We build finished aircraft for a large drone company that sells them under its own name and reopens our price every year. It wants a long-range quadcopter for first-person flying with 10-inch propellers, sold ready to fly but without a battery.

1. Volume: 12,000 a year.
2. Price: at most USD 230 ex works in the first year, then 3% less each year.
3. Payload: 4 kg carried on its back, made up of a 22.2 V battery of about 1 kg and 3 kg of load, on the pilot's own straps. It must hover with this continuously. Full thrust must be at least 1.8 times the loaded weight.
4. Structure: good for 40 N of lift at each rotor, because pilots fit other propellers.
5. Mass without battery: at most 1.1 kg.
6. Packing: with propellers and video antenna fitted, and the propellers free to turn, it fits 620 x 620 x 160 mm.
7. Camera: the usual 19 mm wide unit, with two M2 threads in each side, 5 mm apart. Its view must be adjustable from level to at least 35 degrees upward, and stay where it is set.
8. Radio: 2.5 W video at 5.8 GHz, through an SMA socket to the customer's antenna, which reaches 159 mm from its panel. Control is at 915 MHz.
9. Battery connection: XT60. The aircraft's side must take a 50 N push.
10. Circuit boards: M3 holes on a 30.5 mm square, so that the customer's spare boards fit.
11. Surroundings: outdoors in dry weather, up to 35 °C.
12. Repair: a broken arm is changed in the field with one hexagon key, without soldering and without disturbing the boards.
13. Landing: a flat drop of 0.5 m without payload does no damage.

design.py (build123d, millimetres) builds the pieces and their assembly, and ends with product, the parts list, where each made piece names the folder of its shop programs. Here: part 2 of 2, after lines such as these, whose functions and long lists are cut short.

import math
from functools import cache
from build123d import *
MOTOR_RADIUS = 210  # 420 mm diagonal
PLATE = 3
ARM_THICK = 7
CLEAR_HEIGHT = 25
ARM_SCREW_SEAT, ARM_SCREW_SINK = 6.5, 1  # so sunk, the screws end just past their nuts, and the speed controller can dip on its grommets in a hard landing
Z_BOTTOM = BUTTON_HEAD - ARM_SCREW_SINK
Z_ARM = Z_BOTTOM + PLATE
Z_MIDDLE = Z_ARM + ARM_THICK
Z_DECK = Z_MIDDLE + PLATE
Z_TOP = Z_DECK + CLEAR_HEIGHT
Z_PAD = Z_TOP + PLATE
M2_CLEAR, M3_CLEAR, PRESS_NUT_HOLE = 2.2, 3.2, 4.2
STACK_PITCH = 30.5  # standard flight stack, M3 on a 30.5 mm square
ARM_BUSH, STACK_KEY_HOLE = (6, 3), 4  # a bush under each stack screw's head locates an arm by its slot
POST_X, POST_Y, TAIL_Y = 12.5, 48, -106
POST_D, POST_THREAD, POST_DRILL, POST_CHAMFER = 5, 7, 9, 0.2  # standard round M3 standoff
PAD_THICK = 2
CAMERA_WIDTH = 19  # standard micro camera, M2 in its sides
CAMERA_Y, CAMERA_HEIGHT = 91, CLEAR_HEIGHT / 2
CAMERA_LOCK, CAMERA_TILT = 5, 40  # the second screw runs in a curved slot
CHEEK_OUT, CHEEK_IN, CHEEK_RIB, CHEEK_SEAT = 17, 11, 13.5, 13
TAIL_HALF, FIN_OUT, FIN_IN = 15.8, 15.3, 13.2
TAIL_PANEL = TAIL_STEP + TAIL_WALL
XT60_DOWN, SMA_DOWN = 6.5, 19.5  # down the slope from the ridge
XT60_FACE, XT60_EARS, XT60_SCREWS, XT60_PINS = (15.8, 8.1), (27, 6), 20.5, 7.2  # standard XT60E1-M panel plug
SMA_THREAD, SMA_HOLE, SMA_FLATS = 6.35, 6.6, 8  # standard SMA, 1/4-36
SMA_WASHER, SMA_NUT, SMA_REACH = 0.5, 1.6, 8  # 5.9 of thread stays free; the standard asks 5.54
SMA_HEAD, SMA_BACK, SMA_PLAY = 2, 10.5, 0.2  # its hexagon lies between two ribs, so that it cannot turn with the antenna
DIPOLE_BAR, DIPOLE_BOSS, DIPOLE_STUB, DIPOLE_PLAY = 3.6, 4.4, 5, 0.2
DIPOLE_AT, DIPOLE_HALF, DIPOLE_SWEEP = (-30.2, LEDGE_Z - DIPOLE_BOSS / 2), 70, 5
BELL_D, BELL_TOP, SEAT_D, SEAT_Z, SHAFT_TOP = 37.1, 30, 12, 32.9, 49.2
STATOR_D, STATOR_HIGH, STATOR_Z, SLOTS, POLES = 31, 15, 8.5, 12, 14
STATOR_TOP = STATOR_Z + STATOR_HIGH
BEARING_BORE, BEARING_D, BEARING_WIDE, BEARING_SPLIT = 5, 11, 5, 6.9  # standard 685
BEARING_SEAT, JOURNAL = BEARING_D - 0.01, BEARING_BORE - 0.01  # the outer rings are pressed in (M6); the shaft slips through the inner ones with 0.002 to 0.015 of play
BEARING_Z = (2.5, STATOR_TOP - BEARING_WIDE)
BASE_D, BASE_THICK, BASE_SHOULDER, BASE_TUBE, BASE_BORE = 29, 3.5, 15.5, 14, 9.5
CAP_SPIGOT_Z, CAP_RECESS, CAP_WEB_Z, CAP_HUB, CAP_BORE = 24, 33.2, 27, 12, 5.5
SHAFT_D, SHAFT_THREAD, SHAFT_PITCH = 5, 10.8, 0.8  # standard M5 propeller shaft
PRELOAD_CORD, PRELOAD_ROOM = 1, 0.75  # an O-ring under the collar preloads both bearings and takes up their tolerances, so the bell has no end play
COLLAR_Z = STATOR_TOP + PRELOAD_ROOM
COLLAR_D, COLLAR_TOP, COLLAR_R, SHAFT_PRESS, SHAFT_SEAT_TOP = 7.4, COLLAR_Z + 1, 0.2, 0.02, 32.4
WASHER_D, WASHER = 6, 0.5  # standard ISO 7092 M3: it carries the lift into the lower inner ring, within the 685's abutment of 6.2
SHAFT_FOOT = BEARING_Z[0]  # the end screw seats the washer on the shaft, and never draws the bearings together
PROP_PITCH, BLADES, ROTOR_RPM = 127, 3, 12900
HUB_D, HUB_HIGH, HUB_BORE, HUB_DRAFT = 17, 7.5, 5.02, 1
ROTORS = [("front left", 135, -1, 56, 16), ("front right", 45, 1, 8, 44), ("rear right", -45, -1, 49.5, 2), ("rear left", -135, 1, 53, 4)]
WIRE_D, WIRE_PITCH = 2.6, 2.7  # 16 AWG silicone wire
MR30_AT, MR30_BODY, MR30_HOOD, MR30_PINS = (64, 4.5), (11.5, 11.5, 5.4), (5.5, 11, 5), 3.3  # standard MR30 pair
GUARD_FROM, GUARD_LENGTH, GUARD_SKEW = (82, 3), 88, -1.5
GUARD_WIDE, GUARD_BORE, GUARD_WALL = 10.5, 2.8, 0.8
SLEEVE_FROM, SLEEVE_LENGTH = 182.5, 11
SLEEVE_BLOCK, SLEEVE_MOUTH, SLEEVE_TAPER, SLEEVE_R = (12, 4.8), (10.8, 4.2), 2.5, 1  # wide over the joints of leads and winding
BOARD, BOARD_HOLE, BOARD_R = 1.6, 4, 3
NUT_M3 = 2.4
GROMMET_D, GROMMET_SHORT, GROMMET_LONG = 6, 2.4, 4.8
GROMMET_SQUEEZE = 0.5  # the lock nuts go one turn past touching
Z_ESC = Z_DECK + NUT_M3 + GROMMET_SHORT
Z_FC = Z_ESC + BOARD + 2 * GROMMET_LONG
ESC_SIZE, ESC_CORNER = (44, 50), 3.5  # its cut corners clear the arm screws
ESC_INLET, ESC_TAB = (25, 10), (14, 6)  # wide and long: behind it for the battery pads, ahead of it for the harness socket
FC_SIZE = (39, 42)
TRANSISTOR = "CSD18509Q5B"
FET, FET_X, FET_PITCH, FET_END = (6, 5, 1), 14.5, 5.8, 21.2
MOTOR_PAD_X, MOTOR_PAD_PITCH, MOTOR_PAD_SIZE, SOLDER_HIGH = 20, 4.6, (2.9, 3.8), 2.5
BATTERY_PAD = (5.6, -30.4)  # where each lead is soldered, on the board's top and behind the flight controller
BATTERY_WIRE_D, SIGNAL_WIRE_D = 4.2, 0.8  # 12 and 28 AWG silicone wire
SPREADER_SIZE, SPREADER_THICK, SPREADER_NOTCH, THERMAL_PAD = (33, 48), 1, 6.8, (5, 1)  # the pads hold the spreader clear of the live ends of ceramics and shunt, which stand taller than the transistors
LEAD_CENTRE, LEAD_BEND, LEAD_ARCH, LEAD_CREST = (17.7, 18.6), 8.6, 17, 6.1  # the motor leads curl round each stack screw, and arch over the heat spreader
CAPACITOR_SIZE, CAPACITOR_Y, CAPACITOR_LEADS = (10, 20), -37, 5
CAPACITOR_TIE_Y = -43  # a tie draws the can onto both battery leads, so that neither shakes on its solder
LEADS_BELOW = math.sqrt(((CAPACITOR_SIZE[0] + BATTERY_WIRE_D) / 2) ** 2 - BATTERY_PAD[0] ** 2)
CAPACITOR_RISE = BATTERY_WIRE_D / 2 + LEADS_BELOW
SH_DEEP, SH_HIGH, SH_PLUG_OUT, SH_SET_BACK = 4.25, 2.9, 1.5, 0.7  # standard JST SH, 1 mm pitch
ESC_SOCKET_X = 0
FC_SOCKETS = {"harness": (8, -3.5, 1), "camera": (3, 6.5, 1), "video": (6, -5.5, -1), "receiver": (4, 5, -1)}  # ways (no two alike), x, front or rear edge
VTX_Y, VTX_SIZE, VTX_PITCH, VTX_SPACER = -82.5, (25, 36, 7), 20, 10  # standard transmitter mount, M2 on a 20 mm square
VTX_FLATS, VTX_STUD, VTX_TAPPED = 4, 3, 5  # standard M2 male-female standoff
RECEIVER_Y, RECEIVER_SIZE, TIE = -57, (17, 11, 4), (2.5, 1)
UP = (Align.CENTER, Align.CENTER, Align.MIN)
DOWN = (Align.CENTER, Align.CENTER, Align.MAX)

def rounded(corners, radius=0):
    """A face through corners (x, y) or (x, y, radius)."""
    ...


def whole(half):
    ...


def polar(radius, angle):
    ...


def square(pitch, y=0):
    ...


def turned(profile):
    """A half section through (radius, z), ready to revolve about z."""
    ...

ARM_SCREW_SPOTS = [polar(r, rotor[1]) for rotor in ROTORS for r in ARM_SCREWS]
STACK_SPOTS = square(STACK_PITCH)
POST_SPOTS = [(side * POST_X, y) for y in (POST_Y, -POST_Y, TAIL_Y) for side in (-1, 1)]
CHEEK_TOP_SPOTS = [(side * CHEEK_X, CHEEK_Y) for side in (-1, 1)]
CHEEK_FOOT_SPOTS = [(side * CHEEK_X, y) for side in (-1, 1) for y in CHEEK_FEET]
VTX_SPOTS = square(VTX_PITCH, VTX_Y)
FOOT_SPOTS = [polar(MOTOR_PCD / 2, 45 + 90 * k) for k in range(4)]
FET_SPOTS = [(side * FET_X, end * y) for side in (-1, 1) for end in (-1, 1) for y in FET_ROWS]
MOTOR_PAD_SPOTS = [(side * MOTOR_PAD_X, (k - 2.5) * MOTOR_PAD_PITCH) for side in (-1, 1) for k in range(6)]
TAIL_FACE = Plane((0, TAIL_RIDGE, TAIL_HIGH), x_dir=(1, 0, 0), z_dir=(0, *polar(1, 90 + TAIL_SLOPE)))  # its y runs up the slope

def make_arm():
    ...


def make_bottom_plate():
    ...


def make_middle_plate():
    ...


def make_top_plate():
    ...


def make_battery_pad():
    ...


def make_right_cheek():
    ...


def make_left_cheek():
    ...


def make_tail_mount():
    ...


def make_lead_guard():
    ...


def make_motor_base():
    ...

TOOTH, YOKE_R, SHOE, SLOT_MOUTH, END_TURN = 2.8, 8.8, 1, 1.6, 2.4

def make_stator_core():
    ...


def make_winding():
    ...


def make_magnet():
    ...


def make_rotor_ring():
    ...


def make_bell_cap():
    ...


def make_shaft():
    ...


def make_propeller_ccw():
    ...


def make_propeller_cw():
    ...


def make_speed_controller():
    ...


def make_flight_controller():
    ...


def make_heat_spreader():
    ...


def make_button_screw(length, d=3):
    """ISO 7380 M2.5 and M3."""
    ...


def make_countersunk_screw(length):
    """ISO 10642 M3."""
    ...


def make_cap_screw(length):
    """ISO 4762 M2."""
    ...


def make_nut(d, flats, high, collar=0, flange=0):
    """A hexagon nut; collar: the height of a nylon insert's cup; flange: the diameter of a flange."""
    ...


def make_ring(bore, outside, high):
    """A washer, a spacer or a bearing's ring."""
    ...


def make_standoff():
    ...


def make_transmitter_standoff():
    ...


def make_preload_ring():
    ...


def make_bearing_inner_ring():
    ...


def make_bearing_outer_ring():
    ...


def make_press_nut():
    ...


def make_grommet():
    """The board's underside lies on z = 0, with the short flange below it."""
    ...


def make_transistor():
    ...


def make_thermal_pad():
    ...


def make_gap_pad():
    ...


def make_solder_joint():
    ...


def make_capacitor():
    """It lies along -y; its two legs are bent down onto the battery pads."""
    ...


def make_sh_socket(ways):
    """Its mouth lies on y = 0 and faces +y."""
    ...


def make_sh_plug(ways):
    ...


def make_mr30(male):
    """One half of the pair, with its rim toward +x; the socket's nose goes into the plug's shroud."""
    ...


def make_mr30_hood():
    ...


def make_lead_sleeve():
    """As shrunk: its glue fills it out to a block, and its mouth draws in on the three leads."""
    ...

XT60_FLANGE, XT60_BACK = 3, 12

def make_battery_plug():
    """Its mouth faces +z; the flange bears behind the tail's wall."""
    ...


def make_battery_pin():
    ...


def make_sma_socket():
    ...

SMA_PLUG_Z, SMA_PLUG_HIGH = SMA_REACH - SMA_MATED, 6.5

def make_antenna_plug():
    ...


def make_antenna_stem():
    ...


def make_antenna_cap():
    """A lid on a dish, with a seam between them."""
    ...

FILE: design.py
def make_dipole():
    bar = FIN_OUT + 1
    with BuildPart() as dipole:
        with Locations(Rot(0, 90, 0)):
            Cylinder(DIPOLE_BAR / 2, 2 * bar)
            Cylinder(DIPOLE_BOSS / 2, 2 * (FIN_IN - DIPOLE_PLAY))
        with Locations(Rot(-90, 0, 0)):
            Cylinder(1.6, DIPOLE_STUB, align=UP)
        for side in (-1, 1):
            whip = Plane((side * (bar - 1), 0, 0), z_dir=(side * math.cos(math.radians(DIPOLE_SWEEP)), math.sin(math.radians(DIPOLE_SWEEP)), 0))
            tip = DIPOLE_HALF - bar + 1
            revolve(whip * turned([(0, 0), (0.8, 0), (0.8, tip - 14), (1.5, tip - 13), (1.5, tip, 1), (0, tip)]), Axis(whip.origin, whip.z_dir))
    return dipole.part


CAMERA_BACK, CAMERA_FRONT, LENS_FRONT = -7, 5, 19.5


def make_camera():
    """It looks along +y, with the tilt axis on x."""
    with BuildPart() as camera:
        with BuildSketch(Plane.XZ.offset(-CAMERA_BACK)):
            RectangleRounded(CAMERA_WIDTH, CAMERA_WIDTH, 2)
        extrude(amount=CAMERA_BACK - CAMERA_FRONT)
        chamfer(camera.faces().sort_by(Axis.Y)[-1].edges(), 1.9)
        with Locations(*[Pos(side * CAMERA_WIDTH / 2, 0, z) * Rot(0, side * 90, 0) for side in (-1, 1) for z in (0, -CAMERA_LOCK)]):
            Cylinder(1, 3.5, align=DOWN, mode=Mode.SUBTRACT)
    return camera.part


def make_lens_barrel():
    with BuildPart() as barrel:
        revolve(turned([(0, CAMERA_FRONT), (6.8, CAMERA_FRONT), (6.8, 7.5, 0.4), (6, 7.5), (6, 11.5), (7.3, 13, 0.5), (7.3, LENS_FRONT, 0.8), (4.5, LENS_FRONT), (4.5, LENS_FRONT - 1),
                        (0, LENS_FRONT - 1)]), Axis.Z)
    return barrel.part


def make_lens_glass():
    with BuildPart() as glass:
        with BuildSketch(Plane.XZ):
            with BuildLine():
                Polyline((0, LENS_FRONT + 0.6), (0, LENS_FRONT - 1), (4.5, LENS_FRONT - 1), (4.5, LENS_FRONT - 0.4))
                TangentArc((0, LENS_FRONT + 0.6), (4.5, LENS_FRONT - 0.4), tangent=(1, 0))
            make_face()
        revolve(axis=Axis.Z)
    return glass.part


def make_transmitter():
    wide, length, high = VTX_SIZE
    with BuildPart() as unit:
        with BuildSketch():
            RectangleRounded(wide, length, 2)
        extrude(amount=high)
        with Locations((0, 0, high)), GridLocations(2.2, 0, 7, 1):  # cooling fins
            Box(1.2, length, 2.5, align=DOWN, mode=Mode.SUBTRACT)
        with Locations(*square(VTX_PITCH)):
            Cylinder(1, 4, align=UP, mode=Mode.SUBTRACT)
    return unit.part


def make_receiver():
    with BuildPart() as unit:
        Box(*RECEIVER_SIZE, align=UP)
        fillet(unit.edges().filter_by(Axis.X), 1)
    return unit.part


def make_tie(half, head):
    """A cable tie drawn tight round an outline, of which half is given; head: the place of its lock."""
    (wide, thick), inside = TIE, Plane.YZ * rounded(whole(half))
    with BuildPart() as tie:
        extrude(Face(inside.outer_wire().offset_2d(thick)), wide / 2, both=True)
        extrude(inside, wide, both=True, mode=Mode.SUBTRACT)
        with Locations(head):
            Box(4.4, 4.4, 3.4, align=UP)
    return tie.part


def make_cable_tie():
    _, across, high = RECEIVER_SIZE
    return make_tie([(across / 2, -PLATE, 0.5), (across / 2, high, 0.5)], Pos(0, 0, high))


def make_capacitor_tie():
    can, lead = CAPACITOR_SIZE[0] / 2, BATTERY_WIRE_D / 2
    flank, foot = math.acos((can - lead) / (can + lead)) - math.atan2(LEADS_BELOW, BATTERY_PAD[0]), LEADS_BELOW + lead
    return make_tie([((can + foot * math.sin(flank)) / math.cos(flank), -foot, lead), (0, can / math.sin(flank), can)], Pos(0, 0, -foot) * Rot(180, 0, 0))


# ================================================================ places
FLIP = Rot(180, 0, 0)
TAIL = Pos(0, TAIL_Y, Z_DECK)
XT60_PLACE = TAIL * TAIL_FACE.location * Pos(0, -XT60_DOWN)
SMA_PLACE = TAIL * TAIL_FACE.location * Pos(0, -SMA_DOWN)
DIPOLE_PLACE = TAIL * Pos(0, *DIPOLE_AT)
CAMERA_PLACE = Pos(0, CAMERA_Y, Z_DECK + CAMERA_HEIGHT)
ARMS = [(Rot(0, 0, bearing), hand) for _, bearing, hand, _, _ in ROTORS]  # an arm's wide side faces the body's end; hand also tells which side that is
MOTORS = [turn * Pos(MOTOR_RADIUS, 0, Z_MIDDLE) for turn, _ in ARMS]
AXES = [Pos(*polar(MOTOR_RADIUS, rotor[1]), Z_MIDDLE) for rotor in ROTORS]
BELLS = [axis * Rot(0, 0, rotor[4]) for axis, rotor in zip(AXES, ROTORS)]
PROPELLERS = [(axis * Pos(0, 0, SEAT_Z) * Rot(0, 0, rotor[3]), rotor[2]) for axis, rotor in zip(AXES, ROTORS)]
PLUGS = [turn * Pos(MR30_AT[0], side * MR30_AT[1], Z_MIDDLE + MR30_BODY[2] / 2) for turn, side in ARMS]
GUARDS = [turn * Pos(GUARD_FROM[0], side * GUARD_FROM[1], Z_MIDDLE + GUARD_WALL + GUARD_BORE / 2) * Rot(0, 0, side * GUARD_SKEW) for turn, side in ARMS]
SLEEVES = [turn * Pos(SLEEVE_FROM, 0, Z_MIDDLE + SLEEVE_BLOCK[1] / 2) for turn, _ in ARMS]
SOCKETS = {"esc": Pos(ESC_SOCKET_X, ESC_SIZE[1] / 2 + ESC_TAB[1] - SH_SET_BACK, Z_ESC) * Rot(0, 180, 0)}
SOCKETS |= {name: Pos(x, edge * (FC_SIZE[1] / 2 - SH_SET_BACK), Z_FC + BOARD) * Rot(0, 0, 90 - 90 * edge) for name, (_, x, edge) in FC_SOCKETS.items()}
Z_SPREADER = Z_ESC + BOARD + FET[2] + THERMAL_PAD[1]
Z_CAPACITOR = Z_ESC + BOARD + CAPACITOR_RISE
Z_VTX = Z_DECK + VTX_SPACER


# ================================================================ wiring
def via(place, point, way=None, body="frame"):
    """A point of a cable, and the way in which it runs there, both given in that place."""
    at = (place * Pos(*point)).position
    return [body, list(at)] + ([list(((place * Pos(*point) * Pos(*way)).position - at).normalized())] if way else [])


def motor_lead(k, lane):
    """From the winding along the arm to the plug; lane is -1, 0 or 1."""
    across, inward = lane * WIRE_PITCH, (-1, 0, 0)
    return [via(MOTORS[k], (-11, across, STATOR_Z - END_TURN - 0.5), (-1, 0, -1.5)), via(SLEEVES[k], (SLEEVE_LENGTH - 1, across, 0), inward), via(SLEEVES[k], (0, across, 0), inward),
            via(GUARDS[k], (GUARD_LENGTH, across, 0), inward), via(GUARDS[k], (0, across, 0), inward),
            via(PLUGS[k], (MR30_BODY[0] / 2 + MR30_HOOD[0] - 1, lane * MR30_PINS, 0), inward), via(PLUGS[k], (MR30_BODY[0] / 2, lane * MR30_PINS, 0), inward)]


def pigtail(k, lane):
    """From the plug over the middle plate, and in one curl round the stack screw to its pad; lane 0 is nearest the screw."""
    sx, sy = (math.copysign(1, v) for v in polar(1, ROTORS[k][1]))
    radius, across = LEAD_BEND + lane * WIRE_PITCH, ARMS[k][1] * (lane - 1) * MR30_PINS

    def spot(x, y, way):
        past_crest = max(0, x - LEAD_CENTRE[0] + LEAD_BEND)
        return via(Pos(), (sx * x, sy * y, Z_ESC + BOARD + LEAD_CREST - past_crest ** 2 / (2 * LEAD_ARCH)), (sx * way[0], sy * way[1], -way[0] * past_crest / LEAD_ARCH))

    def curl(angle, shift=0):
        x, y = polar(radius, angle)
        return spot(LEAD_CENTRE[0] + x, LEAD_CENTRE[1] + y - shift, polar(1, angle + 90))

    spread = lane * (MOTOR_PAD_PITCH - WIRE_PITCH) / 2
    to_pad = 270 + math.degrees(math.asin((MOTOR_PAD_X - LEAD_CENTRE[0]) / radius))
    return [via(PLUGS[k], (-MR30_BODY[0] / 2, across, 0), (-1, 0, 0)), via(PLUGS[k], (-MR30_BODY[0] / 2 - MR30_HOOD[0], across, 0), (-1, 0, 0)),
            curl(120), curl(165), curl(205, spread), curl(245, spread), curl(to_pad, spread)]


def battery_lead(side):
    """From the top of the speed controller under the capacitor, over the receiver and under the transmitter to the plug's cup."""
    high = Z_CAPACITOR - LEADS_BELOW
    spot = lambda x, y, z, fall=0: via(Pos(), (side * x, y, z), (0, -1, -fall))
    return [spot(*BATTERY_PAD, high), spot(BATTERY_PAD[0], -POST_Y, high), spot(4.5, VTX_Y + VTX_SIZE[1] / 2, Z_DECK + 7, 0.15), spot(XT60_PINS / 2, -98, Z_DECK + 4.5),
            via(XT60_PLACE, (side * XT60_PINS / 2, 0, -XT60_BACK - 3), (0, 0, 1))]


def plug_end(name, way):
    """The back of a JST plug; way 1 leaves it, -1 arrives."""
    return SOCKETS[name], (0, SH_PLUG_OUT, SH_HIGH / 2), (0, way, 0)


def loom(colours, *points):
    """Thin wires side by side at the plugs' pitch. Each point is as for via, with the way across the loom in front."""
    lanes = [k - (len(colours) - 1) / 2 for k in range(len(colours))]
    return [{"d": SIGNAL_WIRE_D, "finish": f"{colour} rubber", "through": [via(Pos(Vector(across) * lane) * place, *rest) for across, place, *rest in points]}
            for colour, lane in zip(colours, lanes)]


WORLD, X, AFT, AHEAD = Pos(), (1, 0, 0), (0, -1, 0), (0, 1, 0)
HARNESS = loom(("black", "red", "white", "white", "white", "white", "yellow", "green"),
               (X, *plug_end("esc", 1)), (X, WORLD, (-1, 38, (Z_ESC + Z_FC + BOARD) / 2), (-0.2, 0, 1)), (X, WORLD, (-3, 31, Z_FC + BOARD + SH_HIGH / 2), AFT), (X, *plug_end("harness", -1)))
CAMERA_LEAD = loom(("red", "black", "yellow"), (X, *plug_end("camera", 1)), (X, WORLD, (4, 48, Z_DECK + 18), AHEAD), (X, WORLD, (0, 66, Z_DECK + 8), AHEAD),
                   (X, CAMERA_PLACE, (0, CAMERA_BACK, 4), AHEAD, "camera"))
VIDEO_LEAD = loom(("red", "red", "black", "black", "yellow", "white"), (X, *plug_end("video", 1)), (X, WORLD, (-5.5, -51, Z_FC + 4.5), AFT),
                  (X, WORLD, (-6, -59, Z_FC + 1), (0, -1, -1.5)), (X, WORLD, (-6, VTX_Y + VTX_SIZE[1] / 2, Z_VTX + 3), AFT))
RECEIVER_LEAD = loom(("red", "black", "white", "green"), (X, *plug_end("receiver", 1)), (X, WORLD, (5, -48, Z_FC + 4.5), AFT),
                     ((0.5, 0.87, 0), WORLD, (11.5, RECEIVER_Y + 1, Z_DECK + 16), (0.5, -0.4, -1)), (AHEAD, WORLD, (13.5, RECEIVER_Y, Z_DECK + 6.5), (0, 0, -1)),
                     (AHEAD, WORLD, (RECEIVER_SIZE[0] / 2, RECEIVER_Y, Z_DECK + 2), (-1, 0, 0)))
VIDEO_COAX = [via(WORLD, (0, -97, Z_VTX), (0, 0, -1)), via(WORLD, (0, -105, Z_DECK + 1.6), AFT), via(WORLD, (0, -117, Z_DECK + 1.6), AFT), via(SMA_PLACE, (0, 0, -SMA_BACK), (0, 0, 1))]
RECEIVER_COAX = [via(WORLD, (-RECEIVER_SIZE[0] / 2, RECEIVER_Y, Z_DECK + 2), (-1, 0, 0)), via(WORLD, (-14, -64, Z_DECK + 1), (0, -1, 0)), via(WORLD, (-14, -74, Z_DECK + 1), (0, -1, 0)),
                 via(WORLD, (-6.5, -89, Z_DECK + 0.8), (0, -1, 0)), via(WORLD, (-6, -112, Z_DECK + 0.8), (0, -1, 0)), via(WORLD, (-4.5, -121, Z_DECK + 0.8), (0.4, -1, 0)),
                 via(DIPOLE_PLACE, (0, DIPOLE_STUB, 0), (0, -1, 0))]


def copies(piece, *numbers):
    """Names of copies: 1 to n, or first to last."""
    first, last = numbers if len(numbers) == 2 else (1, numbers[0])
    return [f"{piece}-{n}" for n in range(first, last + 1)]


def of_motor(piece, k, count=1):
    return copies(piece, count * k + 1, count * (k + 1))


def put(names, way=None, travel=30):
    return {"put": names} | ({"from": list(way), "travel": travel} if way else {})


ABOVE, BELOW, LEFT, RIGHT = (0, 0, 1), (0, 0, -1), (-1, 0, 0), (1, 0, 0)
OUT_OF_TAIL, INTO_TAIL = tuple(TAIL_FACE.z_dir), tuple(-TAIL_FACE.z_dir)
PROPELLER_NAMES = ["Propeller CW-1", "Propeller CCW-1", "Propeller CW-2", "Propeller CCW-2"]


def motor_steps(k):
    one = lambda piece: of_motor(piece, k)
    bearing = lambda n: [f"Bearing outer ring-{2 * k + n}", f"Bearing inner ring-{2 * k + n}"]
    bell = {"group": f"bell {k + 1}", "steps": [put(one("Bell cap")), put(one("Motor shaft"), BELOW), put(one("Rotor ring"), BELOW), put(of_motor("Magnet", k, POLES), BELOW),
                                                put(one("Preload ring"), BELOW)]}
    return [bell, {"group": f"motor {k + 1}", "steps": [put(one("Motor base")), put(bearing(1), BELOW), put(bearing(2), ABOVE), put(one("Stator core") + one("Stator winding"), ABOVE),
                                                        put([f"@bell {k + 1}"], ABOVE), put(one("Shaft washer"), BELOW), put(one("Shaft screw, thread lock"), BELOW)]}]


if __name__ == "__main__":
    arm, standoff, guard = make_arm(), make_standoff(), make_lead_guard()
    base, core, winding, magnet = make_motor_base(), make_stator_core(), make_winding(), make_magnet()
    ring, cap, shaft = make_rotor_ring(), make_bell_cap(), make_shaft()
    outer_ring, inner_ring, preload_ring = make_bearing_outer_ring(), make_bearing_inner_ring(), make_preload_ring()
    m3 = {length: make_button_screw(length) for length in (6, 8, 10, 14, 30)}
    m2x6, m25x8, sunk_m3x8 = make_cap_screw(6), make_button_screw(8, 2.5), make_countersunk_screw(8)
    press_nut, stack_nut, lock_nut, propeller_nut = make_press_nut(), make_nut(3, 5.5, NUT_M3), make_nut(3, 5.5, NUT_M3, 1.6), make_nut(SHAFT_D, 8, 5, 2, 11.8)
    washer, bush, grommet = make_ring(M3_CLEAR, WASHER_D, WASHER), make_ring(M3_CLEAR, *ARM_BUSH), make_grommet()
    transmitter_standoff, solder_joint = make_transmitter_standoff(), make_solder_joint()
    transistor, thermal_pad, gap_pad, battery_pin = make_transistor(), make_thermal_pad(), make_gap_pad(), make_battery_pin()
    mr30_plug, mr30_socket, hood, sleeve = make_mr30(True), make_mr30(False), make_mr30_hood(), make_lead_sleeve()
    sh_socket, sh_plug = ({ways: make(ways) for ways in (3, 4, 6, 8)} for make in (make_sh_socket, make_sh_plug))
    assembly = Compound(children=[
        Pos(0, 0, Z_MIDDLE) * make_middle_plate(),  # Middle plate-1
        Pos(0, 0, Z_BOTTOM) * make_bottom_plate(),  # Bottom plate-1
        Pos(0, 0, Z_TOP) * make_top_plate(),  # Top plate-1
        Pos(0, 0, Z_PAD) * make_battery_pad(),  # Battery pad-1
        *[turn * (Pos(0, 0, Z_ARM) if side > 0 else Pos(0, 0, Z_MIDDLE) * FLIP) * arm for turn, side in ARMS],  # Arm
        *[Pos(x, y, Z_DECK) * press_nut for x, y in ARM_SCREW_SPOTS],  # Press nut
        *[Pos(x, y, Z_BOTTOM + ARM_SCREW_SINK) * FLIP * m3[14] for x, y in ARM_SCREW_SPOTS],  # Arm screw, thread lock
        *[Pos(x, y, Z_DECK) * standoff for x, y in POST_SPOTS],  # Standoff
        *[Pos(x, y, Z_PAD) * m3[8] for x, y in POST_SPOTS + CHEEK_TOP_SPOTS],  # Frame screw, thread lock
        *[Pos(x, y, Z_MIDDLE) * FLIP * m3[8] for x, y in CHEEK_FOOT_SPOTS],  # Frame screw, thread lock
        *[Pos(x, y, Z_MIDDLE) * FLIP * sunk_m3x8 for x, y in POST_SPOTS],  # Standoff screw, thread lock
        Pos(0, 0, Z_DECK) * make_left_cheek(),  # Left cheek-1
        Pos(0, 0, Z_DECK) * make_right_cheek(),  # Right cheek-1
        CAMERA_PLACE * make_camera(),  # Camera-1
        CAMERA_PLACE * Rot(-90, 0, 0) * make_lens_barrel(),  # Lens barrel-1
        CAMERA_PLACE * Rot(-90, 0, 0) * make_lens_glass(),  # Lens glass-1
        *[CAMERA_PLACE * Pos(side * CHEEK_SEAT, 0, z) * Rot(0, side * 90, 0) * m2x6 for side in (-1, 1) for z in (0, -CAMERA_LOCK)],  # Tilt screw, thread lock
        *[motor * base for motor in MOTORS],  # Motor base
        *[motor * Pos(x, y, -ARM_THICK) * FLIP * m3[10] for motor in MOTORS for x, y in FOOT_SPOTS],  # Motor screw, thread lock
        *[motor * Pos(0, 0, STATOR_Z) * core for motor in MOTORS],  # Stator core
        *[motor * Pos(0, 0, STATOR_Z) * winding for motor in MOTORS],  # Stator winding
        *[motor * Pos(0, 0, z) * outer_ring for motor in MOTORS for z in BEARING_Z],  # Bearing outer ring
        *[motor * Pos(0, 0, z) * inner_ring for motor in MOTORS for z in BEARING_Z],  # Bearing inner ring
        *[bell * shaft for bell in BELLS],  # Motor shaft
        *[bell * Pos(0, 0, STATOR_TOP + PRELOAD_ROOM / 2) * preload_ring for bell in BELLS],  # Preload ring
        *[bell * cap for bell in BELLS],  # Bell cap
        *[bell * ring for bell in BELLS],  # Rotor ring
        *[bell * Pos(0, 0, STATOR_Z) * Rot(0, 0, 360 / POLES * k) * magnet for bell in BELLS for k in range(POLES)],  # Magnet
        *[bell * Pos(0, 0, SHAFT_FOOT - WASHER) * washer for bell in BELLS],  # Shaft washer
        *[bell * Pos(0, 0, SHAFT_FOOT - WASHER) * FLIP * m3[6] for bell in BELLS],  # Shaft screw, thread lock
        *[place * make_propeller_cw() for place, hand in PROPELLERS if hand < 0],  # Propeller CW
        *[place * make_propeller_ccw() for place, hand in PROPELLERS if hand > 0],  # Propeller CCW
        *[place * Pos(0, 0, HUB_HIGH) * propeller_nut for place, _ in PROPELLERS],  # Propeller lock nut
        *[place * guard for place in GUARDS],  # Lead guard
        *[place * sleeve for place in SLEEVES],  # Lead sleeve
        *[place * mr30_plug for place in PLUGS],  # Motor plug
        *[place * Rot(0, 0, 180) * mr30_socket for place in PLUGS],  # Motor socket
        *[place * Pos(MR30_BODY[0] / 2, 0, 0) * hood for place in PLUGS],  # Plug hood
        *[place * Rot(0, 0, 180) * Pos(MR30_BODY[0] / 2, 0, 0) * hood for place in PLUGS],  # Socket hood
        *[Pos(x, y, Z_MIDDLE) * FLIP * bush for x, y in STACK_SPOTS],  # Arm bush
        *[Pos(x, y, Z_MIDDLE - ARM_BUSH[1]) * FLIP * m3[30] for x, y in STACK_SPOTS],  # Stack screw, thread lock
        *[Pos(x, y, Z_DECK) * stack_nut for x, y in STACK_SPOTS],  # Stack nut
        Pos(0, 0, Z_ESC) * make_speed_controller(),  # Speed controller-1
        *[Pos(x, y, Z_ESC) * grommet for x, y in STACK_SPOTS],  # Grommet
        *[Pos(x, y, Z_ESC + BOARD) * transistor for x, y in FET_SPOTS],  # High-side transistor
        *[Pos(math.copysign(SPREADER_SIZE[0] - THERMAL_PAD[0], x) / 2, y, Z_SPREADER - THERMAL_PAD[1]) * thermal_pad for x, y in FET_SPOTS],  # Thermal pad
        *[Pos(0, end * STACK_PITCH / 2, Z_ESC + BOARD) * gap_pad for end in (-1, 1)],  # Thermal gap pad
        *[Pos(x, y, Z_ESC + BOARD) * solder_joint for x, y in MOTOR_PAD_SPOTS],  # Solder joint
        Pos(0, 0, Z_SPREADER) * make_heat_spreader(),  # Heat spreader-1
        Pos(0, CAPACITOR_Y, Z_ESC + BOARD) * make_capacitor(),  # Capacitor-1
        Pos(0, CAPACITOR_TIE_Y, Z_CAPACITOR) * Rot(0, 0, 90) * make_capacitor_tie(),  # Capacitor tie-1
        Pos(0, 0, Z_FC) * make_flight_controller(),  # Flight controller-1
        *[Pos(x, y, Z_FC + BOARD) * FLIP * grommet for x, y in STACK_SPOTS],  # Grommet
        *[Pos(x, y, Z_FC + BOARD + GROMMET_SHORT - GROMMET_SQUEEZE) * lock_nut for x, y in STACK_SPOTS],  # Stack lock nut
        *[SOCKETS[name] * sh_socket[8] for name in ("esc", "harness")],  # Harness socket
        *[SOCKETS[name] * sh_plug[8] for name in ("esc", "harness")],  # Harness plug
        SOCKETS["video"] * sh_socket[6],  # Video socket-1
        SOCKETS["video"] * sh_plug[6],  # Video plug-1
        SOCKETS["receiver"] * sh_socket[4],  # Receiver socket-1
        SOCKETS["receiver"] * sh_plug[4],  # Receiver plug-1
        SOCKETS["camera"] * sh_socket[3],  # Camera socket-1
        SOCKETS["camera"] * sh_plug[3],  # Camera plug-1
        Pos(0, VTX_Y, Z_VTX) * make_transmitter(),  # Video transmitter-1
        *[Pos(x, y, Z_DECK) * transmitter_standoff for x, y in VTX_SPOTS],  # Transmitter standoff, thread lock
        *[Pos(x, y, Z_MIDDLE) * FLIP * m2x6 for x, y in VTX_SPOTS],  # Transmitter screw, thread lock
        Pos(0, RECEIVER_Y, Z_DECK) * make_receiver(),  # Receiver-1
        Pos(0, RECEIVER_Y, Z_DECK) * make_cable_tie(),  # Cable tie-1
        TAIL * make_tail_mount(),  # Tail mount-1
        XT60_PLACE * make_battery_plug(),  # Battery plug-1
        *[XT60_PLACE * Pos(side * XT60_PINS / 2, 0, 0) * battery_pin for side in (-1, 1)],  # Battery pin
        *[XT60_PLACE * Pos(side * XT60_SCREWS / 2, 0, 0) * m25x8 for side in (-1, 1)],  # Battery plug screw, nylon patch
        SMA_PLACE * make_sma_socket(),  # Antenna socket-1
        SMA_PLACE * make_ring(SMA_HOLE, 10.2, SMA_WASHER),  # Antenna socket washer-1
        SMA_PLACE * Pos(0, 0, SMA_WASHER) * make_nut(SMA_THREAD, SMA_FLATS, SMA_NUT),  # Antenna socket nut-1
        SMA_PLACE * make_antenna_plug(),  # Antenna plug-1
        SMA_PLACE * make_antenna_stem(),  # Antenna stem-1
        SMA_PLACE * make_antenna_cap(),  # Antenna cap-1
        DIPOLE_PLACE * make_dipole(),  # Receiver antenna-1
    ])

    def thread(male, d, pitch, start, end):
        return {"male": male, "d": d, "pitch": pitch, "from": list(start), "to": list(end)}

    def made(folder, material, finish, **more):
        return {"folder": folder, "material": material, "finish": finish, **more}

    def bought(name, finish, material, grams, **more):
        return {"bought": name, "finish": finish, "material": material, "grams": grams, **more}

    CARBON, ANODISED = "#303234 plastic", "#141416 anodised aluminium"
    STATOR = "wound stator for a 3115 brushless motor, 12 slots, 900 KV, 22.2 V 24 A, sensorless"
    CAMERA = "FPV micro camera 19 x 19, 1200 TVL, 5 V 0.6 W"
    ANTENNA = "5.8 GHz circular antenna, 150 mm, SMA"
    XT60 = "XT60E1-M panel plug, 60 A"
    MR30_MALE, MR30_FEMALE = "MR30-M three-pole plug with hood", "MR30-F three-pole socket with hood"
    SMA_PITCH = 25.4 / 36
    product = {
        "name": "10-inch long-range FPV quadcopter",
        "yearly": 12000,
        "pieces": {
            "Arm": made("arm", "phenolic laminate", CARBON),
            "Bottom plate": made("bottom_plate", "phenolic laminate", CARBON),
            "Middle plate": made("middle_plate", "phenolic laminate", CARBON),
            "Top plate": made("top_plate", "phenolic laminate", "#3c3f41 plastic"),
            "Battery pad": made("battery_pad", "rubber EPDM", "black rubber"),
            "Left cheek": made("left_cheek", "aluminium 6061-T6", ANODISED),
            "Right cheek": made("right_cheek", "aluminium 6061-T6", ANODISED),
            "Tail mount": made("tail_mount", "TPU", "black plastic"),  # a hard grade, 64 Shore D, black against the sun
            "Lead guard": made("lead_guard", "PC", "#1e1f21 plastic"),
            "Motor base": made("motor_base", "aluminium 6061-T6", ANODISED),
            "Bell cap": made("bell_cap", "aluminium 6061-T6", ANODISED),  # this alloy does not crack under the lasting stress of the press fit
            "Rotor ring": made("rotor_ring", "mild steel S235", "black paint"),
            "Motor shaft": made("motor_shaft", "stainless steel 420", "stainless steel"),
            "Propeller CW": made("propeller_cw", "PA6-GF30", "#30363b plastic"),
            "Propeller CCW": made("propeller_ccw", "PA6-GF30", "#30363b plastic"),
            "Speed controller": made("speed_controller", "FR4", "black plastic"),
            "Flight controller": made("flight_controller", "FR4", "black plastic"),

            "Heat spreader": made("heat_spreader", "aluminium 6063-T6", ANODISED),
            "Thermal pad": bought("self-adhesive thermal pad 5 x 5 x 1, 3 W/mK", "grey rubber", "silicone", 0.06),
            "Thermal gap pad": bought("self-adhesive thermal pad 20 x 5 x 2, 3 W/mK", "grey rubber", "silicone", 0.48),
            "Standoff": bought("round aluminium standoff M3 x 25, 5 across, tapped at both ends", ANODISED, "aluminium", 1.1,
                               threads=[thread(False, 3, 0.5, (0, 0, 0), (0, 0, POST_THREAD)), thread(False, 3, 0.5, (0, 0, CLEAR_HEIGHT), (0, 0, CLEAR_HEIGHT - POST_THREAD))]),
            "Arm bush": bought("round aluminium spacer 6 x 3.2 x 3", ANODISED, "aluminium", 0.16),
            "Stator core": bought(STATOR, "#4a5048 paint", "electrical steel M270-35A", 38),
            "Stator winding": bought(STATOR, "copper", "copper", 19),
            "Magnet": bought("arc magnet N52SH, 15 x 5.1 x 1.2", "nickel", "neodymium", 0.69),
            "Bearing outer ring": {"bought": "BEARING 685"},
            "Bearing inner ring": {"bought": "BEARING 685"},
            "Preload ring": {"bought": "ORING 5x1", "material": "silicone"},
            "Shaft washer": bought("small washer M3, ISO 7092, 3.2 x 6 x 0.5", "stainless steel", "stainless steel 304", 0.08),
            "Shaft screw, thread lock": {"bought": "ISO7380 M3x6"},
            "Propeller lock nut": bought("flanged nylon-insert nut M5, DIN 6926", "zinc steel", "steel", 2, threads=[thread(False, SHAFT_D, SHAFT_PITCH, (0, 0, 0), (0, 0, 5))]),
            "Press nut": {"bought": "CLINCH M3", "finish": "blackened steel"},
            "Arm screw, thread lock": {"bought": "ISO7380 M3x14", "finish": "blackened steel"},
            "Frame screw, thread lock": {"bought": "ISO7380 M3x8", "finish": "nickel"},
            "Standoff screw, thread lock": {"bought": "ISO10642 M3x8", "finish": "blackened steel"},
            "Motor screw, thread lock": {"bought": "ISO7380 M3x10", "finish": "blackened steel"},
            "Stack screw, thread lock": {"bought": "ISO7380 M3x30", "finish": "blackened steel"},
            "Stack nut": {"bought": "ISO4032 M3"},
            "Stack lock nut": {"bought": "ISO10511 M3"},
            "Tilt screw, thread lock": {"bought": "ISO4762 M2x6", "finish": "blackened steel"},
            "Transmitter screw, thread lock": {"bought": "ISO4762 M2x6", "finish": "blackened steel"},
            "Battery plug screw, nylon patch": {"bought": "ISO7380 M2.5x8", "finish": "nickel"},
            "Grommet": bought("flight stack grommet M3, for a 4 mm hole", "blue rubber", "silicone", 0.2),
            "High-side transistor": bought(f"MOSFET {TRANSISTOR}, 40 V 100 A, 1.2 milliohm, 5 x 6", "black plastic", "epoxy", 0.12),
            "Solder joint": bought("solder SAC305, on a motor lead's pad", "nickel", "tin", 0.16),
            "Capacitor": bought("electrolytic capacitor 1000 uF 35 V, low ESR, 10 x 20", "#1c2430 plastic", "aluminium", 2.8),
            "Capacitor tie": bought("cable tie 2.5 x 100", "black plastic", "PA6", 0.2),
            "Harness socket": bought("JST SH socket, 8 ways", "ivory plastic", "PA6", 0.2),
            "Harness plug": bought("JST SH plug, 8 ways", "white plastic", "PA6", 0.1),
            "Video socket": bought("JST SH socket, 6 ways", "ivory plastic", "PA6", 0.15),
            "Video plug": bought("JST SH plug, 6 ways", "white plastic", "PA6", 0.08),
            "Receiver socket": bought("JST SH socket, 4 ways", "ivory plastic", "PA6", 0.1),
            "Receiver plug": bought("JST SH plug, 4 ways", "white plastic", "PA6", 0.05),
            "Camera socket": bought("JST SH socket, 3 ways", "ivory plastic", "PA6", 0.1),
            "Camera plug": bought("JST SH plug, 3 ways", "white plastic", "PA6", 0.05),
            "Motor plug": bought(MR30_MALE, "#f5b81c plastic", "PA6", 1.1),
            "Plug hood": bought(MR30_MALE, "#70767c plastic", "PA6", 0.2),
            "Motor socket": bought(MR30_FEMALE, "#f5b81c plastic", "PA6", 1.1),
            "Socket hood": bought(MR30_FEMALE, "#70767c plastic", "PA6", 0.2),
            "Lead sleeve": bought("glue-lined heat-shrink sleeve 12 x 11", "#38383e rubber", "rubber", 0.4),
            "Camera": bought(CAMERA, "black plastic", "PA6-GF30", 5, threads=[thread(False, 2, 0.4, (side * CAMERA_WIDTH / 2, 0, z), (side * (CAMERA_WIDTH / 2 - 3.5), 0, z))
                                                                         for side in (-1, 1) for z in (0, -CAMERA_LOCK)]),
            "Lens barrel": bought(CAMERA, ANODISED, "aluminium", 3.5),
            "Lens glass": bought(CAMERA, "clear", "glass", 0.5),
            "Video transmitter": bought("5.8 GHz video transmitter 2.5 W with heat sink, 9 V 1.1 A", ANODISED, "aluminium", 12,
                                        threads=[thread(False, 2, 0.4, (x, y, 0), (x, y, 4)) for x, y in square(VTX_PITCH)]),
            "Transmitter standoff, thread lock": bought("hexagon aluminium standoff M2 x 10, male and female", ANODISED, "aluminium", 0.35,
                                                        threads=[thread(False, 2, 0.4, (0, 0, 0), (0, 0, VTX_TAPPED)), thread(True, 2, 0.4, (0, 0, VTX_SPACER + VTX_STUD), (0, 0, VTX_SPACER))]),
            "Receiver": bought("915 MHz receiver in shrink sleeve, 5 V 0.1 A", "#202830 plastic", "FR4", 1.2),
            "Cable tie": bought("cable tie 2.5 x 100", "black plastic", "PA6", 0.2),
            "Battery plug": bought(XT60, "#f5b81c plastic", "PA6", 1.6, threads=[thread(False, 2.5, 0.45, (x, 0, -TAIL_PANEL), (x, 0, -TAIL_PANEL - XT60_FLANGE))
                                                                                 for x in (-XT60_SCREWS / 2, XT60_SCREWS / 2)]),
            "Battery pin": bought(XT60, "gold", "brass", 1.2),
            "Antenna socket": bought("SMA bulkhead socket, 50 ohm", "gold", "brass", 3, threads=[thread(True, SMA_THREAD, SMA_PITCH, (0, 0, SMA_REACH), (0, 0, -TAIL_PANEL))]),
            "Antenna socket washer": bought("toothed lock washer 1/4, for an SMA socket", "black paint", "phosphor bronze", 0.2),
            "Antenna socket nut": bought("SMA nut 1/4-36", "black paint", "brass", 0.3, threads=[thread(False, SMA_THREAD, SMA_PITCH, (0, 0, 0), (0, 0, SMA_NUT))]),
            "Antenna plug": bought(ANTENNA, "gold", "brass", 2, threads=[thread(False, SMA_THREAD, SMA_PITCH, (0, 0, SMA_PLUG_Z), (0, 0, SMA_REACH))]),
            "Antenna stem": bought(ANTENNA, "black plastic", "PVC", 6),
            "Antenna cap": bought(ANTENNA, "#a3121f plastic", "PC", 3),
            "Receiver antenna": bought("915 MHz T dipole antenna", "black plastic", "PVC", 3.4),
        },
        "bodies": {
            "frame": ["Middle plate-1"],
            **{f"{rotor[0]} rotor": [PROPELLER_NAMES[k], *of_motor("Magnet", k, POLES), *of_motor("Bearing inner ring", k, 2),
                                     *[of_motor(piece, k)[0] for piece in ("Motor shaft", "Preload ring", "Bell cap", "Rotor ring", "Shaft washer", "Shaft screw, thread lock", "Propeller lock nut")]]
               for k, rotor in enumerate(ROTORS)},
            "camera": ["Camera-1", "Lens barrel-1", "Lens glass-1", *copies("Tilt screw, thread lock", 4)],
        },
        "joins": [
            *[[nut, "Middle plate-1", "press"] for nut in copies("Press nut", 8)],  # by their knurls; the arm screws draw them further in
            ["Battery pad-1", "Top plate-1", "glue"],  # self-adhesive
            *[[f"Bearing outer ring-{n + 1}", f"Motor base-{n // 2 + 1}", "press"] for n in range(8)],  # with retaining compound, for when the base is hot
            *[[f"Standoff-{n}", "Tail mount-1", "press"] for n in (5, 6)],  # the sleeves stretch over them; both plates shut the tail in
            *[[f"Magnet-{n + 1}", f"Rotor ring-{n // POLES + 1}", "glue"] for n in range(4 * POLES)],  # north and south in turn, spaced by a jig; the bell is then balanced
            *[[f"{a}-{n}", f"{b}-{n}", how] for n in range(1, 5)
              for a, b, how in (("Stator core", "Motor base", "glue"), ("Motor shaft", "Bell cap", "press"), ("Rotor ring", "Bell cap", "glue"))],
            *[[f"Lead guard-{n}", f"Arm-{n}", "glue"] for n in range(1, 5)],  # acrylic foam tape under both lips; the leads, pressed in through the slit, keep it captive. The tape is not drawn
            *[[part, "Speed controller-1", "solder"] for part in (*copies("High-side transistor", 12), *copies("Solder joint", 12), "Capacitor-1", "Harness socket-1")],
            *[[part, "Flight controller-1", "solder"] for part in ("Harness socket-2", "Video socket-1", "Receiver socket-1", "Camera socket-1")],
            # Plugs hold by their sprung contacts and part by hand; a motor's pair lies on the arm, held by its six leads
            *[[f"{kind} plug-{n}", f"{kind} socket-{n}", "press"] for kind, pairs in (("Motor", 4), ("Harness", 2), ("Video", 1), ("Receiver", 1), ("Camera", 1)) for n in range(1, pairs + 1)],
            *[[f"Thermal pad-{n + 1}", f"High-side transistor-{n + 1}", "glue"] for n in range(12)],
            *[[pad, "Speed controller-1", "glue"] for pad in copies("Thermal gap pad", 2)],
            *[[pad, "Heat spreader-1", "glue"] for pad in copies("Thermal pad", 12) + copies("Thermal gap pad", 2)],
            ["Cable tie-1", "Receiver-1", "tie"], ["Cable tie-1", "Middle plate-1", "tie"], ["Capacitor tie-1", "Capacitor-1", "tie"],
            ["Receiver antenna-1", "Tail mount-1", "snap"],
        ],
        "joints": [
            *[{"name": f"{name} rotor", "type": "hinge", "on": "frame", "moves": f"{name} rotor", "at": [*polar(MOTOR_RADIUS, bearing), Z_MIDDLE + STATOR_Z + STATOR_HIGH / 2],
               "axis": [0, 0, hand]} for name, bearing, hand, _, _ in ROTORS],
            {"name": "camera tilt", "type": "hinge", "on": "frame", "moves": "camera", "at": list(CAMERA_PLACE.position), "axis": [1, 0, 0], "range": [0, CAMERA_TILT],
             "holds_by": ["Camera-1", "Right cheek-1"]},  # set with its four screws slack; they then clamp both cheeks to it
        ],
        "stops": [{"joint": "camera tilt", "at": tilt, "between": ["Tilt screw, thread lock-4", "Right cheek-1"]} for tilt in (0, CAMERA_TILT)],
        # Direct drive, 0.0106 N m/A at 900 KV. Rated: 24 A in the winding, with half the heat of the motor's three-minute figure (600 W: 0.33 N m, 33 A in the winding,
        # 24 A from the battery at 70% throttle). Hover with the full load takes 0.22 N m, full throttle 0.49 N m at 50 A and 12,900 rpm; peak: 62 A while a rotor speeds up
        "drives": [{"joint": f"{rotor[0]} rotor", "by": [f"Stator core-{k + 1}", f"Rotor ring-{k + 1}"], "rated": 0.25, "peak": 0.62, "speed": ROTOR_RPM * 6, "brake": False}
                   for k, rotor in enumerate(ROTORS)],
        "tools": [{"on": "Battery pad-1", "at": [0, 0, Z_PAD + PAD_THICK], "payload_kg": 4}],  # a 1 kg battery and 3 kg of load, on the pilot's own straps
        "balances": True,
        # Rails
        #   battery 22.2 V (25.2 V full), 14 A in hover, 55 A with the full load, 200 A for seconds: XT60, two 12 AWG leads, the speed controller's pads, two shunts and the capacitor;
        #   a flat clamp holds surges under 34 V, below the transistors' 40 V, the converters' 36 V and the capacitor's 35 V
        #   gate drive 10 V 0.1 A and logic 3.3 V 0.05 A: made on the speed controller
        #   9 V 3 A, 5 V 3 A and 3.3 V 0.5 A: made on the flight controller, which takes the battery through the harness
        # Loads
        #   each motor, 24 A rated, 50 A at full throttle, 62 A peak: its own bridge of 100 A transistors, three 16 AWG leads and an MR30 pair; no brake or encoder, the bridge reads back EMF
        #   camera, 5 V 0.12 A: three-wire lead to the flight controller's overlay chip
        #   video transmitter, 9 V 1.1 A: six-wire lead from the flight controller, two contacts to each pole; coaxial lead to the SMA socket
        #   receiver, 5 V 0.1 A: four-wire lead to a serial port, coaxial lead to the dipole
        #   gyro, accelerometer and barometer, 3.3 V: on the flight controller, which has pads for a satellite receiver, compass and buzzer; none is fitted
        #   battery current: the shunts, through the harness. The flight controller's limiter is set to 200 A for 3 s and 100 A after that;
        #   its overlay chip warns the pilot when the current stays above 60 A, and calls the loaded craft down at 21 V
        # The XT60 (60 A) and the MR30 pairs (30 A) bear hover with the full load for good, and more only in bursts
        # The speed controller loses about 14 W in hover with the full load, half of it by conduction in the transistors. Finned spreader, both faces and 14 leads shed 0.22 W/K in a draught and 0.5 in forward flight
        # Stop: in the stock firmware the radio's disarm switch, or loss of signal, stops all four bridges. Such aircraft have no fuse; pulling the XT60 isolates
        "cables": [
            *[{"d": WIRE_D, "finish": "black rubber", "through": motor_lead(k, lane)} for k in range(4) for lane in (-1, 0, 1)],
            *[{"d": WIRE_D, "finish": "black rubber", "through": pigtail(k, lane)} for k in range(4) for lane in range(3)],
            {"d": BATTERY_WIRE_D, "finish": "red rubber", "through": battery_lead(-1)},
            {"d": BATTERY_WIRE_D, "finish": "black rubber", "through": battery_lead(1)},
            *HARNESS, *CAMERA_LEAD, *VIDEO_LEAD, *RECEIVER_LEAD,
            {"d": 1.8, "finish": "brown plastic", "through": VIDEO_COAX},
            {"d": 1.1, "finish": "black plastic", "through": RECEIVER_COAX},
        ],
        "order": [
            # The frame is built upside down in a nest: each arm drops over its bush and against its neighbours' mitres
            put(["Middle plate-1"]), put(copies("Press nut", 8), ABOVE),
            *[step for n in range(1, 5) for step in (put([f"Arm bush-{n}"], BELOW), put([f"Stack screw, thread lock-{n}"], BELOW, 35), put([f"Stack nut-{n}"], ABOVE))],
            *[put([name], BELOW) for name in copies("Arm", 4)], put(["Bottom plate-1"], BELOW), put(copies("Arm screw, thread lock", 8), BELOW),
            *[step for n in range(1, 7) for step in (put([f"Standoff-{n}"], ABOVE), put([f"Standoff screw, thread lock-{n}"], BELOW))],
            {"group": "camera cage", "steps": [  # the camera's width sets the cheeks before they are screwed down
                put(["Camera-1", "Lens barrel-1", "Lens glass-1"]), put(["Left cheek-1"], LEFT, 15), put(copies("Tilt screw, thread lock", 2), LEFT, 15),
                put(["Right cheek-1"], RIGHT, 15), put(copies("Tilt screw, thread lock", 3, 4), RIGHT, 15)]},
            put(["@camera cage"], ABOVE), put(copies("Frame screw, thread lock", 9, 12), BELOW),
            *[step for k in range(4) for step in motor_steps(k)],
            *[put([f"@motor {k + 1}"], ABOVE) for k in range(4)], put(copies("Motor screw, thread lock", 16), BELOW),
            {"group": "speed controller", "steps": [  # transistors and sockets are reflowed with the boards' other parts
                put(["Speed controller-1"]), put(copies("High-side transistor", 12), ABOVE), put(["Harness socket-1"], BELOW),
                put(copies("Thermal pad", 12), ABOVE), put(copies("Thermal gap pad", 2), ABOVE), put(["Heat spreader-1"], ABOVE), put(copies("Grommet", 4), ABOVE), put(["Harness plug-1"], (0, 1, 0), 6)]},
            put(["@speed controller"], ABOVE), put(["Receiver-1"], ABOVE), {"put": ["Cable tie-1"], "in_place": "tied"},
            {"group": "tail", "steps": [  # both battery leads are soldered and sleeved on the plug's cups before it goes in
                put(["Tail mount-1"]), {"put": ["Battery plug-1", *copies("Battery pin", 2)], "path": [list(TAIL_FACE.z_dir * -4.1), [0, 0, -30]]},
                put(copies("Battery plug screw, nylon patch", 2), OUT_OF_TAIL),
                put(["Antenna socket-1"], INTO_TAIL), put(["Antenna socket washer-1"], OUT_OF_TAIL), put(["Antenna socket nut-1"], OUT_OF_TAIL), put(["Receiver antenna-1"], BELOW, 10)]},
            # With the deck still open, the battery leads are laid forward and soldered from above, then the capacitor and the motor leads
            put(["@tail"], ABOVE), put(["Capacitor-1"], ABOVE), {"put": ["Capacitor tie-1"], "in_place": "tied"}, put(copies("Solder joint", 12), ABOVE),
            {"group": "transmitter", "steps": [put(["Video transmitter-1"]), put(copies("Transmitter standoff, thread lock", 4), BELOW)]},
            put(["@transmitter"], ABOVE), put(copies("Transmitter screw, thread lock", 4), BELOW), put(["Antenna plug-1", "Antenna stem-1", "Antenna cap-1"], OUT_OF_TAIL, 15),
            {"group": "flight controller", "steps": [
                put(["Flight controller-1"]), put(["Harness socket-2", "Video socket-1", "Receiver socket-1", "Camera socket-1"], ABOVE), put(copies("Grommet", 5, 8), BELOW)]},
            put(["@flight controller"], ABOVE), put(copies("Stack lock nut", 4), ABOVE),
            put(["Harness plug-2", "Camera plug-1"], (0, 1, 0), 6), put(["Video plug-1", "Receiver plug-1"], (0, -1, 0), 4),
            *[put(of_motor("Lead sleeve", k), (*polar(-1, rotor[1]), 0)) for k, rotor in enumerate(ROTORS)],
            *[{"group": f"plug pair {k + 1}", "steps": [put(of_motor("Motor socket", k) + of_motor("Socket hood", k)),
                                                        put(of_motor("Motor plug", k) + of_motor("Plug hood", k), (*polar(1, rotor[1]), 0), 15)]} for k, rotor in enumerate(ROTORS)],
            *[put([f"@plug pair {k + 1}"], ABOVE) for k in range(4)], put(copies("Lead guard", 4), ABOVE),
            put(["Top plate-1"], ABOVE), put(copies("Frame screw, thread lock", 8), ABOVE), put(["Battery pad-1"], ABOVE),
            put(PROPELLER_NAMES, ABOVE), put(copies("Propeller lock nut", 4), ABOVE),
        ],
        "show": [
            {"move": {"camera tilt": 30}, "seconds": 1},
            {"move": {f"{rotor[0]} rotor": 360 for rotor in ROTORS}, "seconds": 1.5},
            {"move": {f"{rotor[0]} rotor": 2520 for rotor in ROTORS}, "seconds": 3, "steady": True},
            {"move": {"camera tilt": 0}, "seconds": 0.5},
        ],
        "carries": [{"on": ["Battery pad-1"], "newtons": 80}],  # 4 kg at the 2 g that full throttle gives
        "spec": {"grams": 950,
                 "volts": 22.2, "use": "outdoor", "rpm": ROTOR_RPM,
                 "loads": [*[{"on": cap, "newtons": 40, "way": list(ABOVE)} for cap in copies("Bell cap", 2, 3)],  # the most that such a motor lifts; this propeller gives 26 N
                           {"on": "Battery plug-1", "newtons": 50, "way": list(INTO_TAIL)}]},
        "tolerances": {
            "Motor base": {"datums": [[BASE_BORE / 2 + 0.3, 0, BEARING_Z[0] + BEARING_WIDE]],
                           "features": [*[{"at": [BEARING_SEAT / 2, 0, z + BEARING_WIDE / 2], "size": "JS6"} for z in BEARING_Z], {"at": [BASE_BORE / 2 + 0.3, 0, BEARING_Z[1]], "place": 0.03}]},
            "Bell cap": {"features": [{"at": [CAP_BORE / 2, 0, CAP_WEB_Z], "size": "H6"}]},
            "Motor shaft": {"datums": [[JOURNAL / 2 - 0.6, 0, SHAFT_FOOT]],
                            "features": [{"at": [JOURNAL / 2, 0, STATOR_Z], "size": "h5"}, {"at": [(CAP_BORE + SHAFT_PRESS) / 2, 0, CAP_WEB_Z], "size": "h5"},
                                         {"at": [COLLAR_D / 2 - 0.4, 0, COLLAR_Z], "place": 0.03}]},
        },
    }
